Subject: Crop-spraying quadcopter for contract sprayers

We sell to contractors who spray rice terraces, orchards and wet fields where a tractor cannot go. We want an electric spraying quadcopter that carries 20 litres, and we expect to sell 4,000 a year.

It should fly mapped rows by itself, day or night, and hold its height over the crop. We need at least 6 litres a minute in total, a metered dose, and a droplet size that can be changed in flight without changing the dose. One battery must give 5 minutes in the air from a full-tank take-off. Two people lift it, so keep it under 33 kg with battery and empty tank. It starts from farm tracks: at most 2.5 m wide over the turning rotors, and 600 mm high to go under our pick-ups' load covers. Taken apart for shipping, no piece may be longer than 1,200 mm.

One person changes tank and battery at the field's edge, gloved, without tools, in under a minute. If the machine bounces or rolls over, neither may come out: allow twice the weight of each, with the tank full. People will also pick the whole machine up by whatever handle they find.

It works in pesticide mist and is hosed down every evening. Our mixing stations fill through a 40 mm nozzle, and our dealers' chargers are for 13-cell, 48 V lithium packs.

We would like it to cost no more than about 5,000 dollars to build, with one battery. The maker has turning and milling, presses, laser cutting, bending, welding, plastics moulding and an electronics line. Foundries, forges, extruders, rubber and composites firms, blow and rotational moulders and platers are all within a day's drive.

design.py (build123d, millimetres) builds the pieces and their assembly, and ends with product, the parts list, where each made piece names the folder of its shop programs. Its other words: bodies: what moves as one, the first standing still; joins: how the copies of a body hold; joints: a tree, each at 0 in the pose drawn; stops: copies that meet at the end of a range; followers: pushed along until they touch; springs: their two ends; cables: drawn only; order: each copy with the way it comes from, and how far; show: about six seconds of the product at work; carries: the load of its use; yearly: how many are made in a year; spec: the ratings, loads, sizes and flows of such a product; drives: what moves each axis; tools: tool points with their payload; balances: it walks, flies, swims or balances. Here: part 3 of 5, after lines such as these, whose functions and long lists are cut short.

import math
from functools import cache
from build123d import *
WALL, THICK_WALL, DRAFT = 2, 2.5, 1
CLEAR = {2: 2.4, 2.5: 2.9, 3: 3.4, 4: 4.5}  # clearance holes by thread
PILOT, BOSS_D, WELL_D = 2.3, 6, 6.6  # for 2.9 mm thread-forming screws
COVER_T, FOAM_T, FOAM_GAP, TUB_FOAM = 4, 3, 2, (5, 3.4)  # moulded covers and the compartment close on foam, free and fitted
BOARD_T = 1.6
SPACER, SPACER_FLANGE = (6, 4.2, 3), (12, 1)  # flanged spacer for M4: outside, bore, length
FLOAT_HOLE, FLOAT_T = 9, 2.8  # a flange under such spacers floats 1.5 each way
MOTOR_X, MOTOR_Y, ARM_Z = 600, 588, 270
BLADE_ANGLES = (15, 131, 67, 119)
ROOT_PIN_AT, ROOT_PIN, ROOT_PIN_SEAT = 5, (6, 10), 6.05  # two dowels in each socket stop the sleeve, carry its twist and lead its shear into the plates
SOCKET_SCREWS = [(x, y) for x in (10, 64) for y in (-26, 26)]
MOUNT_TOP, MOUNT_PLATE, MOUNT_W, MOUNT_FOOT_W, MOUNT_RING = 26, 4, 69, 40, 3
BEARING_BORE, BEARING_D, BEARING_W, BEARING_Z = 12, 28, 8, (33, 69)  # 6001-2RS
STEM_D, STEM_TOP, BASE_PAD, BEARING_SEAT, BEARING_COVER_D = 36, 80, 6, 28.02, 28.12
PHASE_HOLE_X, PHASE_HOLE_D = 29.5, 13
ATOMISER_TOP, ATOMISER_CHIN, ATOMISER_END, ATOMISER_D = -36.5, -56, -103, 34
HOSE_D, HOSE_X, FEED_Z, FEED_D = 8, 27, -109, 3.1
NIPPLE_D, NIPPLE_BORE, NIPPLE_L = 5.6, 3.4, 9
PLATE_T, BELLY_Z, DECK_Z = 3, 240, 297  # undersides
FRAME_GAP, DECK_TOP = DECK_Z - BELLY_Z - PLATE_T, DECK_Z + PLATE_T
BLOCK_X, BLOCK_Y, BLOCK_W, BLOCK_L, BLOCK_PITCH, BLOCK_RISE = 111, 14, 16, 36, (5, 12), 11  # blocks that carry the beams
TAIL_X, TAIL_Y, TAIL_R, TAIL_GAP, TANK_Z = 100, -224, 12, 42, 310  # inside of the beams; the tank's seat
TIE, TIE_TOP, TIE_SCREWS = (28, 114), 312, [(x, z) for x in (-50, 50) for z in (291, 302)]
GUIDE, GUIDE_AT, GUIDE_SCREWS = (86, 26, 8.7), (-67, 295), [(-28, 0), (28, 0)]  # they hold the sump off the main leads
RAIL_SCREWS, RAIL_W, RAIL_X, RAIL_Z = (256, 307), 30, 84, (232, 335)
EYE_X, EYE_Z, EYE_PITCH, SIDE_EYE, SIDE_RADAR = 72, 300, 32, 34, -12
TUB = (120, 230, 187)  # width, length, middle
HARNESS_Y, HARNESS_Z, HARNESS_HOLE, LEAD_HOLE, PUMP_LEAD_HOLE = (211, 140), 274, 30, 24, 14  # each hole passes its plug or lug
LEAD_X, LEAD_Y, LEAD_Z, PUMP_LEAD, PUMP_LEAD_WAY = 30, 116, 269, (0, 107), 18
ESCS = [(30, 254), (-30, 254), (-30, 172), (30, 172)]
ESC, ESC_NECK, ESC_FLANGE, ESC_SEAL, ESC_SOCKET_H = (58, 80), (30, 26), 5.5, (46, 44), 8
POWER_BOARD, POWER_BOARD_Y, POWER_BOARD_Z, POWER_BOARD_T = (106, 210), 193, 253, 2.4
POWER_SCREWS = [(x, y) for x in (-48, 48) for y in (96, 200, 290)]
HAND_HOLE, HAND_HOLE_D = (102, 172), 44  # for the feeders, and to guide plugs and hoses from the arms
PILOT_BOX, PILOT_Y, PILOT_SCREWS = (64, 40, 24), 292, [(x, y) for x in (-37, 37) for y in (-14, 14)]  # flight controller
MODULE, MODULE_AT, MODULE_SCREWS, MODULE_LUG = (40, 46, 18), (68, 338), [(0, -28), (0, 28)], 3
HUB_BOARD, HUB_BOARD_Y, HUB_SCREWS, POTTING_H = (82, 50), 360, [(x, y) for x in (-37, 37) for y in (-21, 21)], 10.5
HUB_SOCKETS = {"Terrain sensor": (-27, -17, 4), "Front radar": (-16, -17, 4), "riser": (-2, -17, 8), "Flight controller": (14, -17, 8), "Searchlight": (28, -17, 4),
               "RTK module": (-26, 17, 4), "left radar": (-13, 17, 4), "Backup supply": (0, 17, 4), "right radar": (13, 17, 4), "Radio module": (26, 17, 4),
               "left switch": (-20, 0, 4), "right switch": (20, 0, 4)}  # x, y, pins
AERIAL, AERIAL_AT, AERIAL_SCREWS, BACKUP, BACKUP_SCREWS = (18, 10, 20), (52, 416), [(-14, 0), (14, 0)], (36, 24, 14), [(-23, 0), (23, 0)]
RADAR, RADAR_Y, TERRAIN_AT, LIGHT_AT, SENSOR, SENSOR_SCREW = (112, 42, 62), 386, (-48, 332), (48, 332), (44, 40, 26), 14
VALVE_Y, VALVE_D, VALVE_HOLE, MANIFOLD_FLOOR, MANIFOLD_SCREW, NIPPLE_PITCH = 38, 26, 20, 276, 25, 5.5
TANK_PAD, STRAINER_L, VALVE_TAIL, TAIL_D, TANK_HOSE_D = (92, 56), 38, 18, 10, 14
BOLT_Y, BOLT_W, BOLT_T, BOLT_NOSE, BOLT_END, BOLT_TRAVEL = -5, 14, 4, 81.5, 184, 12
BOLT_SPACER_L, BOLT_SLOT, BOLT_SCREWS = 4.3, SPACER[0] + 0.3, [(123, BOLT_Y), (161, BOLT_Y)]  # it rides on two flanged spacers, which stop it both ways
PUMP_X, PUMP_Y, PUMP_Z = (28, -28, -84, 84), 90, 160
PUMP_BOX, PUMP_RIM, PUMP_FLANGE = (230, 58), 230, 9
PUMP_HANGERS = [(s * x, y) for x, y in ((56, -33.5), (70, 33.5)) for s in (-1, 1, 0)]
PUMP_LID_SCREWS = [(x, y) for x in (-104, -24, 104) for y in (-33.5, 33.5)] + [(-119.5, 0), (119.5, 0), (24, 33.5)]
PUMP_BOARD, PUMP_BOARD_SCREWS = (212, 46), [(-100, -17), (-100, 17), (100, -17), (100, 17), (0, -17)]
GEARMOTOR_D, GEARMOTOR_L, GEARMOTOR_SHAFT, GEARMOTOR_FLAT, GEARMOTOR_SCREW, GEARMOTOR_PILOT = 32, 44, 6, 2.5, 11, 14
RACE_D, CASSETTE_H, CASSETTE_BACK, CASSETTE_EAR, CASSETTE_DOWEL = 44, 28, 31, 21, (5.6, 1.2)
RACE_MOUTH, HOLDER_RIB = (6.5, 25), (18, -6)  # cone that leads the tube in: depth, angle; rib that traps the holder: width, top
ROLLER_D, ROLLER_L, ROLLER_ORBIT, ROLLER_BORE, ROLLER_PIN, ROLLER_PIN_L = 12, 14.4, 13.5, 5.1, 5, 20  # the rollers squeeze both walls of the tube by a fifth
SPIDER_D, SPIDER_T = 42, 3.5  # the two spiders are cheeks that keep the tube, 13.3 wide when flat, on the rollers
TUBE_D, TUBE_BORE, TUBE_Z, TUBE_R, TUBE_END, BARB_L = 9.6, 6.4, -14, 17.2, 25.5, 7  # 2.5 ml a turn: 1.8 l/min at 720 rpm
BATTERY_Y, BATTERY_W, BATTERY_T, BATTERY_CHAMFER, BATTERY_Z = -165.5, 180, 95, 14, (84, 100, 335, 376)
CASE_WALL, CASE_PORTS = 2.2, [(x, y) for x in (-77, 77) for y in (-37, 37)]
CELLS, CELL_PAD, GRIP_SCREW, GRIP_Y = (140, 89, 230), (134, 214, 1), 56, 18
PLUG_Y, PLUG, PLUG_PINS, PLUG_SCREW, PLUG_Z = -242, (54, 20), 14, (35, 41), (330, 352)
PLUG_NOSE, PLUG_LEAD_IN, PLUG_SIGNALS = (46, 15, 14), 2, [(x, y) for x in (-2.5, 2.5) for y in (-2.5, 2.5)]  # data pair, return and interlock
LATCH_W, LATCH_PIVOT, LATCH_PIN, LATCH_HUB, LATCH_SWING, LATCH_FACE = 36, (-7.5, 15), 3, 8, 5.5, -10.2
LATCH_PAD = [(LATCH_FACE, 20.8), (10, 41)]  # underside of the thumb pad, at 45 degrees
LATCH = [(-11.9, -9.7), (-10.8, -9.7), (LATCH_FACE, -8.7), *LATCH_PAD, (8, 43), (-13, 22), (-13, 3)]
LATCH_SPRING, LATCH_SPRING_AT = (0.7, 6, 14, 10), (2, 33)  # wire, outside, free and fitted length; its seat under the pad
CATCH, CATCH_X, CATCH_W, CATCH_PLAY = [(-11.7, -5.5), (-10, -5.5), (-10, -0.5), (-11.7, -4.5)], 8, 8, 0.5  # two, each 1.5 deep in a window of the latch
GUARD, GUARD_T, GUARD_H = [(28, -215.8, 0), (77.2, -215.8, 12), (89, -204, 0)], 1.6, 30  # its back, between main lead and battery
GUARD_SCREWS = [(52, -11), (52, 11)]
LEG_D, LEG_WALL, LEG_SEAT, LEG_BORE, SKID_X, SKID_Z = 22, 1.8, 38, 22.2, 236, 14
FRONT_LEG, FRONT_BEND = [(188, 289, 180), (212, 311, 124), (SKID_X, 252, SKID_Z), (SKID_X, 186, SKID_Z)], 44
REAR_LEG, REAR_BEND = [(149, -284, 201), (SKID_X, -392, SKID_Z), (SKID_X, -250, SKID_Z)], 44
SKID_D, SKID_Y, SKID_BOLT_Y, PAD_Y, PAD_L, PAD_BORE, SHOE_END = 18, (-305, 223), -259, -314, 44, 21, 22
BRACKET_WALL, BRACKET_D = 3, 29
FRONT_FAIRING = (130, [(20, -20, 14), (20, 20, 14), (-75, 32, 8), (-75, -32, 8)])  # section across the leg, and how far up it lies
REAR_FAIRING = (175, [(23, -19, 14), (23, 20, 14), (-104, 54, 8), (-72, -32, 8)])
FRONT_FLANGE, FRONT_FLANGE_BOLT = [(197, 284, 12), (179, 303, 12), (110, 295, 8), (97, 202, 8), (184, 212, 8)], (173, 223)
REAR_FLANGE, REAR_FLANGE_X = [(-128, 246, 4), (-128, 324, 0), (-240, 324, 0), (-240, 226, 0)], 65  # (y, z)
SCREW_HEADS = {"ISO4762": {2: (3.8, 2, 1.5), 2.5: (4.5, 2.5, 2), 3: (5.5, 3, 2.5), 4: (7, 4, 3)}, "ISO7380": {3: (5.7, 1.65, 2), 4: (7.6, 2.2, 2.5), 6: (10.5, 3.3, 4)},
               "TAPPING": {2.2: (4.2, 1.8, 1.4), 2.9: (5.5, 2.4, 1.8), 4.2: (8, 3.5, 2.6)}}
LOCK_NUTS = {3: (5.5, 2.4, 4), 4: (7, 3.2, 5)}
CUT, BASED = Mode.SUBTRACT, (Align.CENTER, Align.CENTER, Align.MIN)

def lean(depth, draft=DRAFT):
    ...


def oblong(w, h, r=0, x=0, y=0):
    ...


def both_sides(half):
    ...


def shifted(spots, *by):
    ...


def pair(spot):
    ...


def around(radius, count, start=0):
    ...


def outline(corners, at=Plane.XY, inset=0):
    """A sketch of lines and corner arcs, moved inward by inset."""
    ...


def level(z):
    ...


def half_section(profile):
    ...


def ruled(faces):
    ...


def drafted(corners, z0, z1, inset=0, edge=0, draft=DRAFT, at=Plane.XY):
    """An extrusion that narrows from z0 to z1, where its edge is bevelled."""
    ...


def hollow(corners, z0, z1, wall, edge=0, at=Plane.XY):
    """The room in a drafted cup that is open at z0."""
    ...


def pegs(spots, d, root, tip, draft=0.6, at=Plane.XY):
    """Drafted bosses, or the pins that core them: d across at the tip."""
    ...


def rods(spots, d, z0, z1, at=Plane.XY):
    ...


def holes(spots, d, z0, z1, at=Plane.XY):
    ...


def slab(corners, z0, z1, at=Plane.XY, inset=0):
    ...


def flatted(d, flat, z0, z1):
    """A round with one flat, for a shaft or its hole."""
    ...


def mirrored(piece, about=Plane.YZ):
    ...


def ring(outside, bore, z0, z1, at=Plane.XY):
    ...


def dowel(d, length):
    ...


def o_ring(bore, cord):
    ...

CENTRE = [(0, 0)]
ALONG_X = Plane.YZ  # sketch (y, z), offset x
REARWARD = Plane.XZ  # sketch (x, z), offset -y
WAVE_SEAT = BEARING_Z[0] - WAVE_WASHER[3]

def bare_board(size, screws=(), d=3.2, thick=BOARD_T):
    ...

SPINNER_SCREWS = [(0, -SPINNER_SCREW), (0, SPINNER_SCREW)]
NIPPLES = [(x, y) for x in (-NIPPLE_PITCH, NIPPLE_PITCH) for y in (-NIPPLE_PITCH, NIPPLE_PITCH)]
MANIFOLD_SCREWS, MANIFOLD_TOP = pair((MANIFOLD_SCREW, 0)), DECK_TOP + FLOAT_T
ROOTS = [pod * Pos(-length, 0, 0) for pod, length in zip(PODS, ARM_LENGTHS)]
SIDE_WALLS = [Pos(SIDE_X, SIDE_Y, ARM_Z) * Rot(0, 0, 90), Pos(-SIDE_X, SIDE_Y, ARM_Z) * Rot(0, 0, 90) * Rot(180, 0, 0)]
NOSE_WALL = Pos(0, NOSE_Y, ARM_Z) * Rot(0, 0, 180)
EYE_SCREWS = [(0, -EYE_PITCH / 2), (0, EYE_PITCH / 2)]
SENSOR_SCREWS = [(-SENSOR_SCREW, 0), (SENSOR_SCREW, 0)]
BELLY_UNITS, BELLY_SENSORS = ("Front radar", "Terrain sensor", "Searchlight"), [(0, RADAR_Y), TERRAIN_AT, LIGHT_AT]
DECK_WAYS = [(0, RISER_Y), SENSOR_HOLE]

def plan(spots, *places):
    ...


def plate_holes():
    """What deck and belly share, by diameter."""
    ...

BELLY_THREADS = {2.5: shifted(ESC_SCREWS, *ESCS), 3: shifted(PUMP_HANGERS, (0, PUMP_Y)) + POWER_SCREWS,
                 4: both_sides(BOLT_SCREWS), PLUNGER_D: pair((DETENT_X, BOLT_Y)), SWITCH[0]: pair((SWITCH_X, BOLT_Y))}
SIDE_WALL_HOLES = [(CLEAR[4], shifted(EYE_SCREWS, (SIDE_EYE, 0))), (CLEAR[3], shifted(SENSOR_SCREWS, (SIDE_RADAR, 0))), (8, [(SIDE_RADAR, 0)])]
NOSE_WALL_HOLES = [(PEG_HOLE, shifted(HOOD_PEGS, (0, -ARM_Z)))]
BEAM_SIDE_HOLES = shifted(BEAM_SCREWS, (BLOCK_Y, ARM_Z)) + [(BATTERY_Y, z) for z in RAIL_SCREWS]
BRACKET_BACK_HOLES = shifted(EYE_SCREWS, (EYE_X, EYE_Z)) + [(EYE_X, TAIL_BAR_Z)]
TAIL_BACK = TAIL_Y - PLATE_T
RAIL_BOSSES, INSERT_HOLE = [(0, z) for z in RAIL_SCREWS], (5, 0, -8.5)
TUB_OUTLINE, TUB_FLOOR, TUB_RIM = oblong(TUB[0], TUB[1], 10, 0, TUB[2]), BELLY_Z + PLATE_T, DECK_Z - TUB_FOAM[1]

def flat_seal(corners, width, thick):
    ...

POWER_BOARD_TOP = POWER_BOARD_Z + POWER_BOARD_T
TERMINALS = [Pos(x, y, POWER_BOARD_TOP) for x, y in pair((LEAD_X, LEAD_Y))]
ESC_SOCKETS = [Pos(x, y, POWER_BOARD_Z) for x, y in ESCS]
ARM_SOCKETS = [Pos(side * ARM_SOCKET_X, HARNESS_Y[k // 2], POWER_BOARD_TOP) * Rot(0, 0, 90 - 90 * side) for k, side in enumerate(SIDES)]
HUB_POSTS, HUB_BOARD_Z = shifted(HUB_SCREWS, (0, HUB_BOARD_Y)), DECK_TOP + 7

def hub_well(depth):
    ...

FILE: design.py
def make_hub_potting():
    """Covers the board, its parts and the feet of its sealed sockets."""
    top = HUB_BOARD_Z + BOARD_T
    with BuildPart() as potting:
        add(hub_well(POTTING_H))
        add(slab(oblong(*HUB_BOARD, 2, 0, HUB_BOARD_Y), HUB_BOARD_Z, top), mode=CUT)
        add([slab(oblong(4 + pins, 11, 1, x - 1.2, HUB_BOARD_Y + y), top, top + POTTING_H) for x, y, pins in HUB_SOCKETS.values()], mode=CUT)
        holes(HUB_POSTS, SCREW_HEADS["TAPPING"][2.2][0], top, top + SCREW_HEADS["TAPPING"][2.2][1])
    return potting.part


def cased_module(size, screws):
    """A potted module with a lug at each screw."""
    with BuildPart() as module:
        add(drafted(oblong(*size[:2], 3), 0, size[2], edge=1.5))
        for x, y in screws:
            extrude(outline(oblong(9 + 3 * (abs(x) > size[0] / 2), 9 + 3 * (abs(y) > size[1] / 2), 2, x, y)), MODULE_LUG)
        holes(screws, CLEAR[3], 0, MODULE_LUG)
    return module.part


def make_flight_controller():
    return cased_module(PILOT_BOX, PILOT_SCREWS)


def make_rtk_module():
    return cased_module(MODULE, MODULE_SCREWS)


def make_radio_module():
    return cased_module(MODULE, MODULE_SCREWS)


def make_cellular_antenna():
    return cased_module(AERIAL, AERIAL_SCREWS)


def make_backup_supply():
    return cased_module(BACKUP, BACKUP_SCREWS)


def sensor_case(size, windows=()):
    """A sealed case that is screwed on from behind."""
    with BuildPart() as case:
        add(drafted(oblong(*size[:2], 6), 0, size[2], edge=3))
        holes(SENSOR_SCREWS, 3, 0, 7)
        if windows:
            holes(windows, 14, size[2] - 1.5, size[2])
    return case.part


def make_front_radar():
    return sensor_case(RADAR)


def make_side_radar():
    return sensor_case((60, 46, 16))


def make_terrain_sensor():
    return sensor_case(SENSOR, CENTRE)


def make_searchlight():
    return sensor_case(SENSOR, pair((9, 0)))


# Pumps: z = 0 is the housing's underside

PUMP_OUTLINE, PUMP_H = oblong(*PUMP_BOX, 5), PUMP_RIM - PUMP_Z
PUMP_SPOTS = [(x, 0) for x in PUMP_X]
GEARMOTOR_SCREWS, CASSETTE_SCREWS = pair((GEARMOTOR_SCREW, 0)), pair((CASSETTE_EAR, CASSETTE_EAR))
LID_H, LID_DROP = BELLY_Z - PUMP_RIM, 5
PUMP_SEAL = oblong(PUMP_BOX[0] + 2, PUMP_BOX[1] + 2, 6)
SPIDER_Z = (TUBE_Z + ROLLER_L / 2 + 0.3, TUBE_Z - ROLLER_L / 2 - 0.3 - SPIDER_T)


def make_pump_housing():
    posts = shifted(CASSETTE_SCREWS, *PUMP_SPOTS)
    with BuildPart() as housing:
        add(drafted(PUMP_OUTLINE, PUMP_H, 0))
        add(drafted(PUMP_OUTLINE, PUMP_H, PUMP_H - 3, -PUMP_FLANGE))
        add(hollow(PUMP_OUTLINE, PUMP_H, 0, THICK_WALL), mode=CUT)
        add(pegs(posts, 5.6, THICK_WALL, 9))
        add(rods(posts, CASSETTE_DOWEL[0], 0, -CASSETTE_DOWEL[1]))
        holes(posts, PILOT, -CASSETTE_DOWEL[1], 7.1)
        with Locations(*PUMP_SPOTS):
            add(ring(31, 26.8, THICK_WALL - 1.15, THICK_WALL), mode=CUT)  # O-ring 27 x 1.5
        holes(PUMP_SPOTS, GEARMOTOR_PILOT + 0.1, 0, THICK_WALL)
        holes(shifted(GEARMOTOR_SCREWS, *PUMP_SPOTS), CLEAR[2.5], 0, THICK_WALL)
        holes(PUMP_HANGERS + PUMP_LID_SCREWS, CLEAR[3], PUMP_H - 3, PUMP_H)
    return housing.part


def pump_lid_room():
    groove = flat_seal(oblong(PUMP_BOX[0] + 3, PUMP_BOX[1] + 3, 6.5), 4.2, FOAM_GAP)
    return [groove, *rods(PUMP_LID_SCREWS, PILOT, 0, LID_H - 1.5), *rods(PUMP_BOARD_SCREWS, 1.7, -LID_DROP, 0.8)]


def make_pump_lid():
    with BuildPart() as lid:
        add(drafted(PUMP_OUTLINE, 0, COVER_T, -PUMP_FLANGE))
        add(pegs(PUMP_HANGERS, BOSS_D + 1, COVER_T, LID_H) + pegs(PUMP_LID_SCREWS, BOSS_D, COVER_T, LID_H) + pegs(PUMP_BOARD_SCREWS, 4.6, 0, -LID_DROP))
        add(pump_lid_room(), mode=CUT)
        add(pegs(PUMP_HANGERS, CLEAR[3], LID_H, 0), mode=CUT)
        holes(shifted([PUMP_LEAD], (0, -PUMP_Y)), PUMP_LEAD_HOLE, 0, COVER_T)
    return lid.part


def make_pump_seal():
    return flat_seal(PUMP_SEAL, 3.2, FOAM_T)


def make_pump_ring():
    return o_ring(27, 1.5)


def make_pump_board():
    return bare_board(PUMP_BOARD, PUMP_BOARD_SCREWS, 2.7)


def make_pump_motor():
    with BuildPart() as motor:
        add(rods(CENTRE, GEARMOTOR_D, THICK_WALL, THICK_WALL + 18) + rods(CENTRE, GEARMOTOR_D - 1, THICK_WALL + 18, THICK_WALL + GEARMOTOR_L))
        chamfer(motor.edges().group_by(Axis.Z)[-1], 1)
        add(rods(CENTRE, GEARMOTOR_PILOT, 0.5, THICK_WALL))
        holes(CENTRE, GEARMOTOR_SHAFT + 0.1, 0, 14)
        holes(GEARMOTOR_SCREWS, 2.5, THICK_WALL, THICK_WALL + 7)
    return motor.part


def make_pump_shaft():
    with BuildPart() as shaft:
        add(flatted(GEARMOTOR_SHAFT, GEARMOTOR_FLAT, SPIDER_Z[1], SPIDER_Z[0] + SPIDER_T))
        add(rods(CENTRE, GEARMOTOR_SHAFT, SPIDER_Z[0] + SPIDER_T, 14))
    return shaft.part


ROLLERS = around(ROLLER_ORBIT, 3, 60)


def make_pump_spider():
    with BuildPart() as spider:
        Cone(SPIDER_D / 2, SPIDER_D / 2 - lean(SPIDER_T), SPIDER_T, align=BASED)
        add(flatted(GEARMOTOR_SHAFT - 0.04, GEARMOTOR_FLAT, 0, SPIDER_T), mode=CUT)
        holes(ROLLERS, ROLLER_PIN - 0.06, 0, SPIDER_T - 1)  # blind, so that the pins are shut in
    return spider.part


def roller_moulding():
    r, cored, end = ROLLER_D / 2, ROLLER_PIN / 2 - 0.3, ROLLER_L / 2
    with BuildPart() as roller:
        revolve(half_section([(cored, -end), (r - 0.07, -end), (r, 0), (r - 0.07, end), (cored - lean(ROLLER_L, 0.6), end)]))
    return roller.part


def make_pump_roller():
    """Its reamed bore runs on the pin in PTFE grease, which is renewed with the tube."""
    with BuildPart() as roller:
        add(roller_moulding())
        Hole(ROLLER_BORE / 2)
    return roller.part


def make_roller_pin():
    return dowel(ROLLER_PIN, ROLLER_PIN_L)


CASSETTE_R = RACE_D / 2 + THICK_WALL + lean(TUBE_Z)
CASSETTE = both_sides([(CASSETTE_R, -CASSETTE_BACK, 2.9), (CASSETTE_R, CASSETTE_R, CASSETTE_R - 0.2)])


def race_mouth(wall=0):
    deep, angle = RACE_MOUTH
    return pegs(CENTRE, RACE_D + 2 * wall, 0, -deep, angle)[0]

def cassette_room():
    rib = drafted(oblong(HOLDER_RIB[0], THICK_WALL, 0, 0, THICK_WALL / 2 + 0.2 - TUBE_END), -CASSETTE_H, HOLDER_RIB[1], edge=0.6, draft=0.6)
    slots = [slab([(x + 5.1, 1, 0), (x - 5.1, 1, 0), (x - 4.8, TUBE_Z - 4.8, 4.6), (x + 4.8, TUBE_Z - 4.8, 4.6)], CASSETTE_BACK - 6, CASSETTE_BACK + 2, REARWARD) for x in (-TUBE_R, TUBE_R)]
    return [hollow(CASSETTE, 0, -CASSETTE_H, THICK_WALL) - rib, race_mouth(), *slots, *rods(CASSETTE_SCREWS, CASSETTE_DOWEL[0] + 0.15, -CASSETTE_DOWEL[1], 0)]


def make_pump_cassette():
    with BuildPart() as cassette:
        add(drafted(CASSETTE, 0, -CASSETTE_H, edge=1))
        add(drafted(oblong(2 * CASSETTE_EAR + 10, 16, 4, 0, CASSETTE_EAR - 3), 0, -3))
        add(race_mouth(THICK_WALL))
        add(cassette_room(), mode=CUT)
        holes(CASSETTE_SCREWS, CLEAR[3], -3, 0)
    return cassette.part


def make_pump_tube():
    with BuildPart() as tube:
        with BuildLine(level(TUBE_Z)) as path:
            Line((TUBE_R, -TUBE_END), (TUBE_R, 0))
            CenterArc((0, 0), TUBE_R, 0, 180)
            Line((-TUBE_R, 0), (-TUBE_R, -TUBE_END))
        with BuildSketch(REARWARD.offset(TUBE_END)):
            with Locations((TUBE_R, TUBE_Z)):
                Circle(TUBE_D / 2)
                Circle(TUBE_BORE / 2, mode=CUT)
        sweep(path=path.wire())
    return tube.part


TUBE_PORTS = pair((TUBE_R, 0))
HOLDER_NIPPLE = [(0, -BARB_L), (3.1, -BARB_L), (4, -3.5), (3.5, -3.5), (3.5, 1), (NIPPLE_D / 2, 1), (NIPPLE_D / 2, THICK_WALL + NIPPLE_L), (0, THICK_WALL + NIPPLE_L)]


def holder_cores(way):
    return pegs(TUBE_PORTS, NIPPLE_BORE - 0.2, way * 40, 0)


def make_tube_holder():
    with BuildPart() as holder:
        for end in (TUBE_Z + 0.2, TUBE_Z + CASSETTE_H - THICK_WALL - 0.2):
            add(drafted(oblong(RACE_D - 0.6, THICK_WALL, 0, 0, THICK_WALL / 2), 0, end, draft=0.6, at=REARWARD))
        with Locations(*TUBE_PORTS):
            add(Solid.revolve(half_section(HOLDER_NIPPLE), 360, Axis.Z))
        add(holder_cores(1) + holder_cores(-1), mode=CUT)
    return holder.part


# Battery: drawn about its own upright axis

CASE_HALF = [(BATTERY_W / 2 - BATTERY_CHAMFER, -BATTERY_T / 2, 5), (BATTERY_W / 2, BATTERY_CHAMFER - BATTERY_T / 2, 5),
             (BATTERY_W / 2, BATTERY_T / 2 - BATTERY_CHAMFER, 5), (BATTERY_W / 2 - BATTERY_CHAMFER, BATTERY_T / 2, 5)]
CASE_GROOVE = [(BATTERY_W / 2, -RAIL_W / 2 - 0.5), (RAIL_X - 0.8, -RAIL_W / 2 - 0.5), (RAIL_X - 0.8, RAIL_W / 2 + 0.5), (BATTERY_W / 2, RAIL_W / 2 + 0.5)]
CASE, GROOVED_CASE = both_sides(CASE_HALF), both_sides(CASE_HALF[:2] + CASE_GROOVE + CASE_HALF[2:])
LID_BACK = Pos(0, lean(PLUG_Z[1] - BATTERY_Z[2]) - BATTERY_T / 2, PLUG_Z[1]) * Rot(90 - DRAFT, 0, 0)  # the lid's rear face, at the plug's screws
GAUGE_PANEL, FINGER_ROOM = (70, 16, -24), oblong(76, 46, 8, 0, GRIP_Y - 3)
LID_HOLES = [(CLEAR[3], pair((PLUG_SCREW[1], 0))), (12, pair((PLUG_PINS, 0))), (6, CENTRE)]  # all under the plug's flange


def case_section():
    with BuildSketch() as section:
        add(outline(GROOVED_CASE))
        with GridLocations(44, BATTERY_T, 2, 2):
            Circle(1.2)  # ribs
        add(outline(GROOVED_CASE, inset=CASE_WALL), mode=CUT)
        with Locations(*CASE_PORTS):
            Circle(5.2)
            Circle(3.3 / 2, mode=CUT)
    return section.face()


def make_battery_case():
    with BuildPart() as case:
        extrude(level(BATTERY_Z[1]) * case_section(), BATTERY_Z[2] - BATTERY_Z[1], dir=(0, 0, 1))
    return case.part


def case_wells(rim, end):
    way = math.copysign(1, end - rim)
    return pegs(CASE_PORTS, 8.4, end + way, rim + 3 * way)


def case_end(corners, rim, end):
    with BuildPart() as cap:
        add(drafted(corners, rim, end, edge=0.5))
        add(hollow(corners, rim, end, THICK_WALL) - pegs(CASE_PORTS, 12, end, rim), mode=CUT)
        add(case_wells(rim, end), mode=CUT)
        holes(CASE_PORTS, CLEAR[4], rim, end)
    return cap.part


def make_battery_foot():
    return case_end(GROOVED_CASE, BATTERY_Z[1], BATTERY_Z[0])


def finger_recess(wall=0):
    return drafted(FINGER_ROOM, BATTERY_Z[3], BATTERY_Z[3] - 10 - wall, -wall)


def groove_wall():
    """Stands on the case behind its rail groove, so that the lid's seam closes all round."""
    (rim, top), pocket = BATTERY_Z[2:], oblong(BATTERY_W - 2 * CASE_GROOVE[1][0], RAIL_W + 1, 0, BATTERY_W / 2)
    wall = drafted(pocket, top - 1, rim, -CASE_WALL - 0.8, draft=0.6) - drafted(pocket, rim, top, -0.4, draft=0.6)
    return wall & drafted(CASE, rim, top, 1)


def battery_lid_moulding():
    top, bosses = BATTERY_Z[3], pair((GRIP_SCREW, GRIP_Y))
    with BuildPart() as lid:
        add(case_end(CASE, BATTERY_Z[2], top))
        add([finger_recess(THICK_WALL), *pegs(bosses, 8.4, top - 1, top - 14.5)])
        with PolarLocations(0, 2):
            add(groove_wall())
        add(finger_recess(), mode=CUT)
        holes(bosses, 3.3, top - 12, top)
        add(slab(oblong(*GAUGE_PANEL[:2], 7, 0, GAUGE_PANEL[2]), top - 3, top), mode=CUT)
    return lid.part


def make_battery_lid():
    with BuildPart() as lid:
        add(battery_lid_moulding())
        for d, spots in LID_HOLES:
            holes(spots, d, 1, -4, Plane(LID_BACK))
    return lid.part


CORNER = [(-40, -40, 0), (0, -40, 0), (0, -BATTERY_CHAMFER, 5), (-BATTERY_CHAMFER, 0, 5), (-40, 0, 0)]
CORNER_Z = BATTERY_Z[3] - 28


def corner_seat():
    return drafted(CORNER, BATTERY_Z[2], BATTERY_Z[3])


def make_battery_corner():
    with BuildPart() as corner:
        add(drafted(CORNER, BATTERY_Z[2], BATTERY_Z[3] + THICK_WALL, -THICK_WALL, 2))
        add(drafted(oblong(50, 60, 8), CORNER_Z, BATTERY_Z[3] + 5, draft=4), mode=Mode.INTERSECT)
        add(corner_seat(), mode=CUT)
    return corner.part


GRIP_UNDER = [(GRIP_SCREW + 10, 0), (GRIP_SCREW - 9, 0), (GRIP_SCREW - 17, 13)]  # (x, z) of its underside


def make_battery_grip():
    over = [(GRIP_SCREW - 15, 17), (GRIP_SCREW - 7, 4), (GRIP_SCREW + 10, 4)]
    with BuildPart() as grip:
        extrude(outline(both_sides(GRIP_UNDER[::-1] + over[::-1]), REARWARD), 15, both=True)
        add(drafted(oblong(2 * GRIP_SCREW + 18, 22, 5), 0, 20), mode=Mode.INTERSECT)
        holes(pair((GRIP_SCREW, 0)), CLEAR[4], 0, 4)
    return grip.part


def make_cell_block():
    floor = BATTERY_Z[0] + THICK_WALL
    with BuildPart() as cells:
        add(slab(oblong(*CELLS[:2], 3), floor, floor + CELLS[2]))
        add(slab(oblong(120, 60, 3), floor + CELLS[2], floor + CELLS[2] + 10))  # potted management board
    return cells.part


def make_cell_pad():
    """Insulates the cells from the case and leads their heat to it."""
    with BuildPart() as pad:
        Box(*CELL_PAD, align=BASED)
    return pad.part


def make_battery_panel():
    w, h, _ = GAUGE_PANEL
    with BuildPart() as panel:
        extrude(outline(oblong(w + 5, h + 5, 9)), 1)
        extrude(outline(oblong(w - 0.2, h - 0.2, 7)), -6)
        add(rods([(25, 0)], 12, 1, 2.5) + rods([(x, 0) for x in range(-28, 13, 8)], 3, 1, 1.5))
    return panel.part


LATCH_SIDE = ALONG_X.shift_origin((0, PLUG_Y - BATTERY_Y, PLUG_Z[0]))
LATCH_SEAT = Plane(LATCH_SIDE.from_local_coords(LATCH_SPRING_AT), (1, 0, 0), (0, 1, -1))  # z runs down the spring


def latch_channel():
    """Its floor stops the latch: at the foot when shut, under the pad when pressed."""
    (y, z), room, half = LATCH_PIVOT, LATCH_HUB / 2 + 1, LATCH_W / 2 + 0.2
    knee, tip = (Vector(y, z) + (Vector(p) - Vector(y, z)).rotate(Axis.Z, -LATCH_SWING) for p in LATCH_PAD)
    low, high = (tuple(knee + (tip - knee) * share)[:2] for share in (0.3, 1.05))
    floor = [(LATCH_FACE, 0), (LATCH_FACE, z - 2 * room), (y + room, z - room), low, high]
    return slab([*floor, (high[0], 50), (-20, 50), (-20, 0)], -half, half, LATCH_SIDE)


def make_battery_plug():
    """Its contacts lie deep in an insulating nose, and are dead until the socket closes the interlock."""
    y, (low, mid) = PLUG_Y - BATTERY_Y, PLUG_Z
    with BuildPart() as plug:
        add(slab([(y - 11, low), (-BATTERY_T / 2 - 2, low), (-BATTERY_T / 2 - 2, low + 6), (-45, low + 6), (-45, mid + 20), (y + 10, mid + 18), (y - 11, mid - 2)], -33, 33, ALONG_X))
        add(latch_channel(), mode=CUT)
        add(rods([LATCH_PIVOT], LATCH_PIN, -LATCH_W / 2 - 1, LATCH_W / 2 + 1, LATCH_SIDE))
        holes(CENTRE, LATCH_SPRING[1] + 0.8, 0, LATCH_SPRING[3], LATCH_SEAT)
        add(slab(oblong(2 * PLUG_SCREW[1] + 10, 26, 4), 0, 3, Plane(LID_BACK)))
        add(slab(oblong(120, 60), 0, -10, Plane(LID_BACK)), mode=CUT)
        holes(pair((PLUG_SCREW[1], 0)), CLEAR[3], 0, 3, Plane(LID_BACK))
        add(drafted(oblong(*PLUG_NOSE[:2], 4, 0, y), low, low - PLUG_NOSE[2], edge=PLUG_LEAD_IN))
        holes(pair((PLUG_PINS, y)), 8.1, low - PLUG_NOSE[2], low)
        holes(shifted(PLUG_SIGNALS, (0, y)), 1.6, low - PLUG_NOSE[2], low)
    return plug.part


def make_plug_latch():
    """A thumb on the pad swings its foot off the catches. They lie outside the pin, so a pull on the battery draws it shut."""
    (_, under), _, (_, top), _ = CATCH
    with BuildPart() as latch:
        extrude(outline(LATCH, LATCH_SIDE), LATCH_W / 2, both=True)
        add(rods([LATCH_PIVOT], LATCH_HUB, -LATCH_W / 2, LATCH_W / 2, LATCH_SIDE))
        holes([LATCH_PIVOT], LATCH_PIN + 0.2, -LATCH_W / 2, LATCH_W / 2, LATCH_SIDE)
        add(pegs(CENTRE, 3.6, 0, 2, 5, LATCH_SEAT))  # centres the spring
        for x in (-CATCH_X, CATCH_X):
            window = oblong(8, top - under + 2 * CATCH_PLAY, 0, LATCH_FACE, (top + under) / 2)
            extrude(outline(window, LATCH_SIDE.offset(x)), CATCH_W / 2 + CATCH_PLAY, both=True, mode=CUT)
    return latch.part


def make_latch_spring():
    wire, outside, _, fitted = LATCH_SPRING
    return ring(outside, outside - 2 * wire, 0, fitted)


def make_battery_socket():
    pins, floor = pair((PLUG_PINS, PLUG_Y)), PLUG_Z[0] - PLUG_NOSE[2] - 1
    with BuildPart() as socket:
        add(slab(oblong(*PLUG, 4, 0, PLUG_Y), TIE_TOP, PLUG_Z[0] - 0.5))
        add(slab(oblong(2 * PLUG_SCREW[0] + 14, PLUG[1], 4, 0, PLUG_Y), TIE_TOP, TIE_TOP + FLOAT_T))
        add(rods(pins, 13, TIE_TOP - 8, TIE_TOP))
        add([slab(shifted(CATCH, (PLUG_Y, PLUG_Z[0])), x - CATCH_W / 2, x + CATCH_W / 2, ALONG_X) for x in (-CATCH_X, CATCH_X)])
        add(slab(oblong(*PLUG_NOSE[:2], 4, 0, PLUG_Y), floor, PLUG_Z[0], inset=-0.1), mode=CUT)
        add(rods(pins, 8, floor, floor + 11) + pegs(pins, 6, floor + 11, floor + 12, 45) + rods(shifted(PLUG_SIGNALS, (0, PLUG_Y)), 1.5, floor, floor + 7))
        holes(pair((PLUG_SCREW[0], PLUG_Y)), FLOAT_HOLE, TIE_TOP, TIE_TOP + FLOAT_T)
    return socket.part


def behind_guard(by=0):
    """The lead's side of the guard, as seen from above, moved by that much toward the battery."""
    (_, back, _), corner, (x, y, _) = GUARD
    return slab([(0, back - 60, 0), (x + 50, back - 60, 0), (x + 50, y + 50, 0), corner, (0, back, 0)], -3 * GUARD_H, 3 * GUARD_H, inset=-by)


def make_lead_guard():
    (start, back, _), _, (x, y, _) = GUARD
    with BuildPart() as guard:
        extrude(outline([(start, back - 1), (x + y - back + 1, back - 1), (x - 5, y + 5), (start, y + 5)]), GUARD_H / 2, both=True)
        add(behind_guard(GUARD_T), mode=Mode.INTERSECT)
        add(behind_guard(), mode=CUT)
        add(pegs(GUARD_SCREWS, BOSS_D - 0.4, -back, -TAIL_Y, at=REARWARD))
        add([drafted(oblong(22, GUARD_T, 0, u + 2, z), -back, -TAIL_Y, at=REARWARD) for u, z in GUARD_SCREWS])
        holes(GUARD_SCREWS, PILOT, -TAIL_Y, -back, REARWARD)
    return guard.part


# Landing gear

def leg_plane(leg):
    """At the bracket's mouth: z runs up the leg, y is level."""
    up = (Vector(leg[0]) - Vector(leg[1])).normalized()
    return Plane(leg[0], Vector(0, 0, 1) - up * up.Z, up)


def cross_plane(leg):
    """On the bolt through bracket and leg."""
    at = leg_plane(leg)
    return Plane(at.origin + at.z_dir * LEG_SEAT / 2, at.z_dir, at.y_dir)


def leg_corners(leg):
    return [Vector(leg[0]) + leg_plane(leg).z_dir * LEG_SEAT, *map(Vector, leg[1:])]


def fairing(leg, top, wall=0):
    at, (height, corners) = leg_plane(leg), top
    mouth = [(x, y, BRACKET_D / 2 - 0.5) for x, y in around(BRACKET_D / math.sqrt(2), 4, -45)]
    sections = [outline(mouth, at), outline(mouth, at.offset(LEG_SEAT), wall - lean(LEG_SEAT)), outline(corners, at.offset(height), 1.1 * wall)]
    return ruled(sections[bool(wall):])


def cored_seat(leg):
    return pegs(CENTRE, LEG_BORE - 1.2, LEG_SEAT, 0, at=leg_plane(leg))[0]


def belly_side():
    return slab(oblong(900, 900), BELLY_Z, BELLY_Z + 400)


def front_bracket_moulding():
    down = leg_plane(FRONT_LEG).z_dir * (-BRACKET_WALL / leg_plane(FRONT_LEG).z_dir.Z)
    with BuildPart() as bracket:
        add(fairing(FRONT_LEG, FRONT_FAIRING))
        loft([outline(FRONT_FLANGE, level(BELLY_Z)), Pos(down) * outline(FRONT_FLANGE, level(BELLY_Z), 0.2)], ruled=True)
        add([fairing(FRONT_LEG, FRONT_FAIRING, BRACKET_WALL), cored_seat(FRONT_LEG), belly_side()], mode=CUT)
    return bracket.part


BEAM_CORNER = [(-400, TAIL_BACK, 0), (TAIL_X + PLATE_T, TAIL_BACK, TAIL_R + PLATE_T), (TAIL_X + PLATE_T, 300, 0), (-400, 300, 0)]


def beam_side():
    return [slab(BEAM_CORNER, -200, 700), slab(oblong(1200, 1200), REAR_FLANGE[1][1], 700)]


def rear_bracket_moulding():
    with BuildPart() as bracket:
        add(fairing(REAR_LEG, REAR_FAIRING))
        add(slab(BEAM_CORNER, 0, 400, inset=-BRACKET_WALL) & slab(REAR_FLANGE, REAR_FLANGE_X, 200, ALONG_X))
        add([fairing(REAR_LEG, REAR_FAIRING, BRACKET_WALL), cored_seat(REAR_LEG), *beam_side()], mode=CUT)
    return bracket.part


def seat_leg(leg):
    holes(CENTRE, LEG_BORE, 0, LEG_SEAT, leg_plane(leg))
    holes(CENTRE, CLEAR[4], -20, 20, cross_plane(leg))


@cache
def make_front_bracket_right():
    with BuildPart() as bracket:
        add(front_bracket_moulding())
        seat_leg(FRONT_LEG)
        holes(FRONT_FLANGE_HOLES, SPACER[0], BELLY_Z - BRACKET_WALL, BELLY_Z)
    return bracket.part


@cache
def make_rear_bracket_right():
    with BuildPart() as bracket:
        add(rear_bracket_moulding())
        seat_leg(REAR_LEG)
        holes([(BATTERY_Y, z) for z in RAIL_SCREWS], CLEAR[4], TAIL_X, TAIL_X + 7, ALONG_X)
        holes(BRACKET_BACK_HOLES, CLEAR[4], -TAIL_Y, 7 - TAIL_Y, REARWARD)
    return bracket.part


def make_front_bracket_left():
    return mirrored(make_front_bracket_right())


def make_rear_bracket_left():
    return mirrored(make_rear_bracket_right())


def foot_plane():
    """The plane of the front leg's lower bend, from the bend's centre with x through its middle; and half the bend's angle."""
    knee, corner, end = map(Vector, FRONT_LEG[1:])
    a, b = (corner - knee).normalized(), (end - corner).normalized()
    half, out = a.get_angle(b) / 2, (a - b).normalized()
    return Plane(corner - out * (FRONT_BEND / math.cos(math.radians(half))), out, a.cross(b)), half


FRONT_FLANGE_HOLES = plan(SOCKET_SCREWS[::3], ROOTS[0]) + [FRONT_FLANGE_BOLT]
FOOT, FOOT_ANGLE = foot_plane()
SHOE_BOLTS = [plan([(FRONT_BEND, s * (SHOE_END - 8))], Rot(0, 0, s * FOOT_ANGLE))[0] for s in (1, -1)]


def bent_leg(leg, radius):
    with BuildPart() as tube:
        with BuildLine() as path:
            FilletPolyline(*leg_corners(leg), radius=radius)
        with BuildSketch(leg_plane(leg).offset(LEG_SEAT)):
            Circle(LEG_D / 2)
            Circle(LEG_D / 2 - LEG_WALL, mode=CUT)
        sweep(path=path.wire())
        holes(CENTRE, CLEAR[4], -20, 20, cross_plane(leg))
    return tube.part


def make_front_leg_right():
    with BuildPart() as leg:
        add(bent_leg(FRONT_LEG, FRONT_BEND))
        holes(SHOE_BOLTS, CLEAR[4], -20, 20, FOOT)
    return leg.part


def make_rear_leg_right():
    with BuildPart() as leg:
        add(bent_leg(REAR_LEG, REAR_BEND))
        holes([(SKID_BOLT_Y, SKID_Z)], CLEAR[4], SKID_X - 20, SKID_X + 20, ALONG_X)
    return leg.part


def make_front_leg_left():
    return mirrored(make_front_leg_right())


def make_rear_leg_left():
    return mirrored(make_rear_leg_right())


def shoe_form(d, end):
    with BuildPart() as form:
        with BuildLine() as path:
            bend = CenterArc((0, 0), FRONT_BEND, -FOOT_ANGLE, 2 * FOOT_ANGLE)
            Line(bend @ 0 - (bend % 0) * end, bend @ 0)
            Line(bend @ 1, bend @ 1 + (bend % 1) * end)
        with BuildSketch(Plane(bend @ 0 - (bend % 0) * end, (0, 0, -1), bend % 0)):
            Circle(d / 2)
        sweep(path=path.wire())
    return form.part


def make_foot_shoe():
    with BuildPart() as shoe:
        add(shoe_form(2 * SKID_Z, SHOE_END + 2))
        add(pegs(SHOE_BOLTS, 10, 5, SKID_Z + 0.5, 5))
        add(shoe_form(LEG_D, SHOE_END + 3), mode=CUT)
        split(bisect_by=Plane.XY)
        for s in (1, -1):
            split(bisect_by=Plane(Rot(0, 0, s * FOOT_ANGLE) * Pos(FRONT_BEND, s * SHOE_END) * Rot(s * 94, 0, 0)))
        holes(SHOE_BOLTS, CLEAR[4], 0, 20)
    return shoe.part


def make_skid_right():
    with BuildPart() as skid:
        add(Pos(SKID_X, 0, SKID_Z) * ring(SKID_D, 14, -SKID_Y[1], -SKID_Y[0], REARWARD))
        holes(SHOE_BOLTS, CLEAR[4], -20, 20, FOOT)
        holes([(SKID_BOLT_Y, SKID_Z)], CLEAR[4], SKID_X - 20, SKID_X + 20, ALONG_X)
    return skid.part


def make_skid_left():
    return mirrored(make_skid_right())


def make_skid_pad():
    return ring(2 * SKID_Z, PAD_BORE, 0, PAD_L)


# Standard fasteners

def make_screw(standard, d, length):
    head, high, key = SCREW_HEADS[standard][d]
    with BuildPart() as screw:
        if standard == "ISO4762":
            crown = [(head / 2, 0.9 * high), (0.45 * head, high)]
        else:
            crown = [(head / 2, (0.15 if standard == "ISO7380" else 0.58) * high), (0.42 * head, (0.55 if standard == "ISO7380" else 0.85) * high), (0.24 * head, high)]
        point = [(0.1 * d, -length), (d / 2, 0.8 * d - length)] if standard == "TAPPING" else [(0.38 * d, -length), (d / 2, 0.12 * d - length)]
        revolve(half_section([(0, -length), *point, (d / 2, 0), (head / 2, 0), *crown, (0, high)]))
        add(slab(around(key / math.sqrt(3), 6), 0.45 * high, high), mode=CUT)
    return screw.part


def make_lock_nut(d):
    flats, hexagon, high = LOCK_NUTS[d]
    with BuildPart() as nut:
        extrude(outline(around(flats / math.sqrt(3), 6)), hexagon)
        Cylinder(0.46 * flats, high, align=BASED)
        Hole(d / 2)
    return nut.part


def flanged_spacer(length):
    outside, bore, _ = SPACER
    with BuildPart() as spacer:
        Cylinder(SPACER_FLANGE[0] / 2, SPACER_FLANGE[1], align=BASED)
        add(rods(CENTRE, outside, -length, 0))
        Hole(bore / 2)
    return spacer.part


def make_flanged_spacer():
    return flanged_spacer(SPACER[2])


def make_bolt_spacer():
    return flanged_spacer(BOLT_SPACER_L)


def make_rail_insert():
    return ring(5, 4, -8, 0)


# Where the copies stand, in the order in which they go together

PLACES, BODIES, JOINS, JOINTS, DRIVES, ORDER = {}, {"frame": []}, [], [], [], []
STOPS, FOLLOWERS, SPRINGS = [], [], []
UNBOLTED = {"tank bolt right": BOLT_TRAVEL, "tank bolt left": BOLT_TRAVEL}
HOME, FLIP, UP, DOWN = Location(), Rot(180, 0, 0), (0, 0, 1), (0, 0, -1)
FACING_RIGHT, FACING_BACK = Location(ALONG_X), Location(REARWARD)


def facing(at, way=UP):
    return tuple(round(v, 6) for v in (at * Pos(way)).position - at.position)


def placed(spots, z, at=HOME, turn=HOME):
    return [at * Pos(x, y, z) * turn for x, y in spots]


def sided(at, side):
    """The place of a symmetric piece on that side of the aircraft."""
    plane = Plane(at)
    return Location(Plane(*((side * v.X, v.Y, v.Z) for v in (plane.origin, plane.x_dir, plane.z_dir))))


def put(steps, piece, places, way=None, travel=60, body="frame", join=None, **words):
    """Adds copies and their step; they come along their own z unless a way is given. join: (copy, how)."""
    places, have = [places] if isinstance(places, Location) else places, PLACES.setdefault(piece, [])
    names = [f"{piece}-{len(have) + k + 1}" for k in range(len(places))]
    have += places
    BODIES.setdefault(body, []).extend(names)
    JOINS.extend([name, *join] for name in names if join)
    if words.pop("same_step", False):
        steps[-1]["put"] += names
    else:
        steps.append({"put": list(names), **(words or {"from": way or facing(places[0]), "travel": travel})})
    return names[0]


def screw_in(steps, size, places, body="frame", travel=0):
    """Screws that go into metal without a lock nut are set with thread locker, which seals them too."""
    kind = {"M": "Cap screw", "B": "Button screw"}.get(size[0], "Tapping screw")
    return put(steps, f"{kind} {size.replace('B', 'M')}", places, travel=travel or float(size.split("x")[1]) + 1, body=body)


def bolt_up(steps, size, places, grip, body="frame", **words):
    screw_in(steps, size, places, body)
    put(steps, f"Lock nut M{size[1]}", [at * Pos(0, 0, -grip) * FLIP for at in places], travel=5, body=body, **words)


def spaced(steps, places):
    """Puts a flanged spacer at each place, and gives the seats of the screws' heads."""
    put(steps, "Flanged spacer", places, travel=5)
    return [at * Pos(0, 0, SPACER_FLANGE[1]) for at in places]


def fit_group(steps, name, group, way, travel):
    steps += [{"group": name, "steps": group}, {"put": [f"@{name}"], "from": way, "travel": travel}]


def hinge(name, on, at, axis=UP, **words):
    JOINTS.append({"name": name, "type": "hinge", "on": on, "moves": name, "at": tuple(at.position), "axis": axis, **words})


def build_frame():
    put(ORDER, "Belly plate", Pos(0, 0, BELLY_Z))
    blocks = [sided(Pos(BLOCK_X, BLOCK_Y, ARM_Z), side) for side in (1, -1)]
    put(ORDER, "Beam block", blocks)
    for side, name in ((1, "right"), (-1, "left")):
        steps, guide = [], sided(Pos(TAIL_X, *GUIDE_AT) * FACING_RIGHT * FLIP, side)
        put(steps, f"Beam {name}", HOME)
        put(steps, "Tank guide", guide)
        screw_in(steps, "2.9x9.5", placed(GUIDE_SCREWS, -PLATE_T, guide, FLIP))
        fit_group(ORDER, f"beam {name}", steps, (0, -1, 0), 60)
        screw_in(ORDER, "B4x10", [sided(at, side) for at in placed(BEAM_SIDE_HOLES[:4], TAIL_X, FACING_RIGHT, FLIP)])
    put(ORDER, "Tail tie", HOME, (0, -1, 0))
    bolt_up(ORDER, "B4x12", placed(TIE_SCREWS, PLATE_T - TAIL_BACK, FACING_BACK), 2 * PLATE_T)
    for k, root in enumerate(ROOTS, 1):
        steps = []
        socket = put(steps, "Arm socket", root)
        for end in (root, root * FLIP):  # set with retaining compound as well
            put(steps, "Root pin", end * Pos(ROOT_PIN_AT, 0, DECK_TOP - ARM_Z - ROOT_PIN[1]), travel=12, join=(socket, "press"))
        fit_group(ORDER, f"socket {k}", steps, UP, 70)
    for k, wall in enumerate(SIDE_WALLS):
        steps, face = [], wall * FACING_BACK
        put(steps, "Side wall", wall)
        put(steps, "Side radar", face * Pos(SIDE_RADAR, 0))
        screw_in(steps, "M3x8", placed(SIDE_WALL_HOLES[1][1], -PLATE_T, face, FLIP))
        put(steps, "Tie down eye", face * Pos(SIDE_EYE, 0))
        bolt_up(steps, "B4x12", placed(SIDE_WALL_HOLES[0][1], WALL, face), WALL + PLATE_T)
        fit_group(ORDER, f"side wall {k + 1}", steps, UP, 70)
    stiffener = put(ORDER, "Front stiffener", NOSE_WALL)
    put(ORDER, "Hood grommet", placed(NOSE_WALL_HOLES[0][1], 0, NOSE_WALL * FACING_BACK), travel=10, join=(stiffener, "snap"))
    under_brackets = [Vector(s * x, y) for x, y in FRONT_FLANGE_HOLES for s in (1, -1)]
    (_, large), (_, small) = plate_holes()
    screw_in(ORDER, "B4x10", placed([spot for spot in large if all((Vector(spot) - v).length > 1 for v in under_brackets)], BELLY_Z, turn=FLIP))
    screw_in(ORDER, "M3x8", placed(small, BELLY_Z, turn=FLIP))
    for piece, spot in zip(BELLY_UNITS, BELLY_SENSORS):
        put(ORDER, piece, placed([spot], BELLY_Z, turn=FLIP))
    screw_in(ORDER, "M3x8", placed(shifted(SENSOR_SCREWS, *BELLY_SENSORS), TUB_FLOOR))
    build_compartment()
    put(ORDER, "Deck plate", Pos(0, 0, DECK_Z), travel=30)
    screw_in(ORDER, "B4x10", placed(large, DECK_TOP))
    screw_in(ORDER, "M3x8", placed(small, DECK_TOP))
    for piece, spots in (("Riser grommet", DECK_WAYS[:1]), ("Deck grommet", DECK_WAYS[1:]), ("Edge grommet", pair(HAND_HOLE))):
        put(ORDER, piece, placed(spots, DECK_TOP), travel=10, join=("Deck plate-1", "snap"))
    steps = []
    manifold = put(steps, "Manifold", Pos(0, VALVE_Y))
    put(steps, "Hose clip", placed(NIPPLES, MANIFOLD_FLOOR - WALL - 1, Pos(0, VALVE_Y), Rot(180, 0, 45)), travel=10, join=(manifold, "clamp"))
    fit_group(ORDER, "manifold", steps, UP, 60)
    screw_in(ORDER, "B4x10", spaced(ORDER, placed(MANIFOLD_SCREWS, DECK_TOP + SPACER[2], Pos(0, VALVE_Y))))
    put(ORDER, "Tank pad", placed(pair(TANK_PAD), DECK_TOP), join=("Deck plate-1", "glue"))


def build_compartment():
    board = []
    tub = put(ORDER, "Central compartment", HOME, travel=70, join=("Belly plate-1", "glue"))  # bedded on sealant
    put(ORDER, "Damper", placed(POWER_SCREWS, TUB_FLOOR + WALL))
    power = put(board, "Power board", Pos(0, POWER_BOARD_Y, POWER_BOARD_Z))
    put(board, "Power terminal", TERMINALS, join=(power, "solder"))
    put(board, "Arm receptacle", ARM_SOCKETS, join=(power, "solder"))
    put(board, "Controller socket", ESC_SOCKETS, DOWN, join=(power, "solder"))
    fit_group(ORDER, "power board", board, UP, 70)
    screw_in(ORDER, "M3x5", placed(POWER_SCREWS, POWER_BOARD_TOP))
    put(ORDER, "Controller seal", placed(ESCS, BELLY_Z, turn=FLIP))
    put(ORDER, "Speed controller", placed(ESCS, BELLY_Z), DOWN)
    screw_in(ORDER, "M2.5x8", placed(BELLY_THREADS[2.5], BELLY_Z - ESC_FLANGE, turn=FLIP))
    put(ORDER, "Compartment seal", Pos(0, TUB[2], TUB_RIM), join=(tub, "glue"))


def seal_leads(kind, at, aside):
    """A split grommet goes round leads that are already through the compartment's wall, and is pushed home from the hatch."""
    at *= Rot(90 + DRAFT, 0, 0)
    put(ORDER, f"{kind} grommet", at * Pos(0, 0, -WALL) * Rot(0, 180, 0), join=("Central compartment-1", "snap"), path=[facing(at, (0, 0, -11)), aside, (0, 0, 60)])


def build_gear(side, name):
    def on(places):
        return [sided(place, side) for place in places]

    steps, rail = [], []
    at = sided(Pos(TAIL_X, BATTERY_Y), side)
    guide = put(rail, "Battery rail", at)
    put(rail, "Rail insert", placed(RAIL_BOSSES, 0, at * FACING_RIGHT), travel=15, join=(guide, "press"))  # knurled and set with heat
    fit_group(ORDER, f"rail {name}", rail, UP, 130)
    put(steps, f"Skid {name}", HOME)
    rear = put(steps, f"Rear leg {name}", HOME, (0, -1, 0), 70)
    put(steps, "Skid pad", Pos(side * SKID_X, PAD_Y, SKID_Z) * Rot(-90, 0, 0), travel=560, join=(rear, "press"))
    bolt_up(steps, "B4x30", on(placed([(SKID_BOLT_Y, SKID_Z)], SKID_X + LEG_D / 2, FACING_RIGHT)), LEG_D)
    put(steps, f"Front leg {name}", HOME, (0, 1, 0))
    foot = sided(Location(FOOT) * (HOME if FOOT.z_dir.X > 0 else FLIP), side)
    for half in (foot, foot * FLIP):
        put(steps, "Foot shoe", half)
    bolt_up(steps, "B4x35", placed(SHOE_BOLTS, SKID_Z + 0.5, foot), 2 * SKID_Z + 1)
    for piece, leg in (("Front bracket", FRONT_LEG), ("Rear bracket", REAR_LEG)):
        seat = BRACKET_D / 2 + lean(LEG_SEAT / 2 + 3)
        put(steps, f"{piece} {name}", HOME, facing(sided(Location(leg_plane(leg)), side)))
        bolt_up(steps, "B4x35", on(placed(CENTRE, seat, Location(cross_plane(leg)))), 2 * seat)
    fit_group(ORDER, f"landing gear {name}", steps, (side, -1, -1), 60)
    flange = on(placed(FRONT_FLANGE_HOLES, BELLY_Z - BRACKET_WALL, turn=FLIP))
    heads = spaced(ORDER, flange)  # the screws clamp metal, not the nylon
    screw_in(ORDER, "M4x16", heads[:2])
    bolt_up(ORDER, "M4x16", heads[2:], SPACER_FLANGE[1] + BRACKET_WALL + PLATE_T)
    screw_in(ORDER, "B4x16", on(placed(BEAM_SIDE_HOLES[4:], TAIL_X + PLATE_T + BRACKET_WALL, FACING_RIGHT)))
    eye = sided(Pos(EYE_X, TAIL_BACK - BRACKET_WALL, EYE_Z), side) * Rot(side * 90, 0, 0)
    put(ORDER, "Nut bar", eye * Pos(0, 0, -PLATE_T - BRACKET_WALL) * FLIP, UP)
    put(ORDER, "Tie down eye", eye, UP)
    screw_in(ORDER, "B4x14", placed(EYE_SCREWS, WALL, eye))

def build_pumps():
    steps, lid, unit = [], [], Pos(0, PUMP_Y, PUMP_Z)
    housing = put(steps, "Pump housing", unit)
    for k, at in enumerate(placed(PUMP_SPOTS, 0, unit), 1):
        rotor, sense = f"pump {k}", DOWN if at.position.X > 0 else UP  # each draws at its inner port
        put(steps, "Pump ring", at * Pos(0, 0, THICK_WALL - 0.55), travel=100)
        motor = put(steps, "Pump motor", at, travel=100)
        shaft = put(steps, "Pump shaft", at, body=rotor, same_step=True)
        screw_in(steps, "M2.5x8", placed(GEARMOTOR_SCREWS, 0, at, FLIP))
        spider = put(steps, "Pump spider", at * Pos(0, 0, SPIDER_Z[0]), DOWN, body=rotor, join=(shaft, "press"))  # pushed onto the flat and shut in by the cassette
        hinge(rotor, "frame", at, sense)
        pins = []
        for letter, axle in zip("abc", placed(ROLLERS, TUBE_Z, at)):
            pins.append(put(steps, "Roller pin", axle * Pos(0, 0, -ROLLER_PIN_L / 2), DOWN, body=rotor, join=(spider, "press")))
            put(steps, "Pump roller", axle, DOWN, body=f"roller {k}{letter}")
            hinge(f"roller {k}{letter}", rotor, axle, sense)
        spider = put(steps, "Pump spider", at * Pos(0, 0, SPIDER_Z[1] + SPIDER_T) * FLIP, DOWN, body=rotor, join=(shaft, "press"))
        JOINS.extend([pin, spider, "press"] for pin in pins)
        tube = put(steps, "Pump tube", at, in_place="wound")  # a straight length, drawn taut half a turn round the rollers and greased
        back = at * Pos(0, -TUBE_END, TUBE_Z) * FACING_BACK
        holder = put(steps, "Tube holder", back, travel=20, join=(tube, "press"))
        put(steps, "Hose clip", placed(TUBE_PORTS, THICK_WALL + 1, back), travel=10, join=(holder, "clamp"))
        put(steps, "Pump cassette", at, DOWN)
        screw_in(steps, "2.9x9.5", placed(CASSETTE_SCREWS, -3, at, FLIP))
        DRIVES.append({"joint": rotor, "by": [motor, shaft], "rated": 0.2, "peak": 0.5, "speed": 750 * 6})
    top = unit * Pos(0, 0, PUMP_H)
    put(steps, "Pump seal", top, join=(housing, "glue"))
    cover = put(lid, "Pump lid", top)
    put(lid, "Pump grommet", Pos(*PUMP_LEAD, PUMP_RIM + COVER_T), travel=10, join=(cover, "snap"))
    put(lid, "Pump board", top * Pos(0, 0, -LID_DROP) * Rot(0, 180, 0))
    screw_in(lid, "2.2x6.5", placed(PUMP_BOARD_SCREWS, -LID_DROP - BOARD_T, top, FLIP))
    fit_group(steps, "pump lid", lid, UP, 40)
    for way in (1, -1):
        row = [(x, y) for x, y in PUMP_LID_SCREWS if math.copysign(1, y) == way]
        put(steps, "Tapping screw 2.9x9.5", placed(row, -3, top, FLIP), path=[(0, 0, -12), (0, 80 * way, 0)])
    fit_group(ORDER, "pump unit", steps, DOWN, 60)
    screw_in(ORDER, "M3x16", placed(PUMP_HANGERS, -3, top, FLIP), travel=PUMP_H - 15)
    put(ORDER, "Belly grommet", Pos(*PUMP_LEAD, TUB_FLOOR + WALL), join=("Belly plate-1", "snap"))  # once the lead's plug is up through belly and board


def build_motor(k, pod):
    steps, bell, rotor = [], [], f"rotor {k}"
    base = put(steps, "Motor base", pod)
    put(steps, "Motor grommet", pod * Pos(PHASE_HOLE_X, 0, MOUNT_TOP + BASE_PAD), join=(base, "snap"))
    core = put(steps, "Stator core", pod, join=(base, "glue"))
    put(steps, "Stator winding", pod, same_step=True)
    lower, upper = (pod * Pos(0, 0, z) for z in BEARING_Z)  # seats H7 in the base and k5 on the shaft
    put(steps, "Bearing outer", upper, DOWN, join=(base, "glue"))  # set against its shoulder with retaining compound
    inner = [put(steps, "Bearing inner", upper, body=rotor, same_step=True)]
    put(steps, "Bearing spacer", pod, DOWN, body=rotor)
    put(steps, "Bearing outer", lower, DOWN)  # floats on the wave washer
    inner.append(put(steps, "Bearing inner", lower, body=rotor, same_step=True))
    hub = Pos(pod.position) * Rot(0, 0, BLADE_ANGLES[k - 1])
    top = put(bell, "Motor bell", hub, body=rotor)
    shaft = put(bell, "Motor shaft", hub, travel=80, body=rotor, join=(top, "press"))
    yoke = put(bell, "Motor yoke", hub, DOWN, body=rotor, join=(top, "press"))  # set with retaining compound as well
    magnets = put(bell, "Magnet ring", hub, DOWN, body=rotor, join=(yoke, "glue"))
    fit_group(steps, f"bell {k}", bell, UP, 70)
    JOINS.extend([race, shaft, "press"] for race in inner)
    put(steps, "Circlip", hub * Pos(0, 0, BEARING_Z[0] - 1), DOWN, 15, body=rotor, join=(shaft, "snap"))
    put(steps, "Wave washer", pod * Pos(0, 0, WAVE_SEAT), DOWN, 15)
    put(steps, "Bearing cover", pod, DOWN, join=(base, "press"))
    hinge(rotor, "frame", hub, UP if k % 2 else DOWN)
    DRIVES.append({"joint": rotor, "by": [core, magnets], "rated": 6.5, "peak": 11.5, "speed": 3000 * 6})  # 0.119 N m/A at 55 and 97 A
    return steps


def build_atomiser(k, pod):
    steps, disc = [], f"disc {k}"
    cap = put(steps, "Feed cap", pod)
    put(steps, "Feed plug", pod * Pos(HOSE_X + 2, 0, FEED_Z) * FACING_RIGHT, travel=10, join=(cap, "glue"))
    put(steps, "Hose clip", pod * Pos(HOSE_X, 0, FEED_Z + 4), travel=10, join=(cap, "clamp"))
    motor = put(steps, "Disc motor", pod)
    shaft = put(steps, "Disc shaft", pod, body=disc, same_step=True)
    screw_in(steps, "M2.5x6", placed(SPINNER_SCREWS, ATOMISER_END - THICK_WALL, pod, FLIP))
    put(steps, "Atomiser housing", pod, join=(cap, "weld"))
    put(steps, "Atomiser lid", pod)
    hinge(disc, "frame", pod, DOWN)
    DRIVES.append({"joint": disc, "by": [motor, shaft], "rated": 0.05, "peak": 0.07, "speed": 16000 * 6})  # 1.8 l/min takes 0.042 N m
    return steps
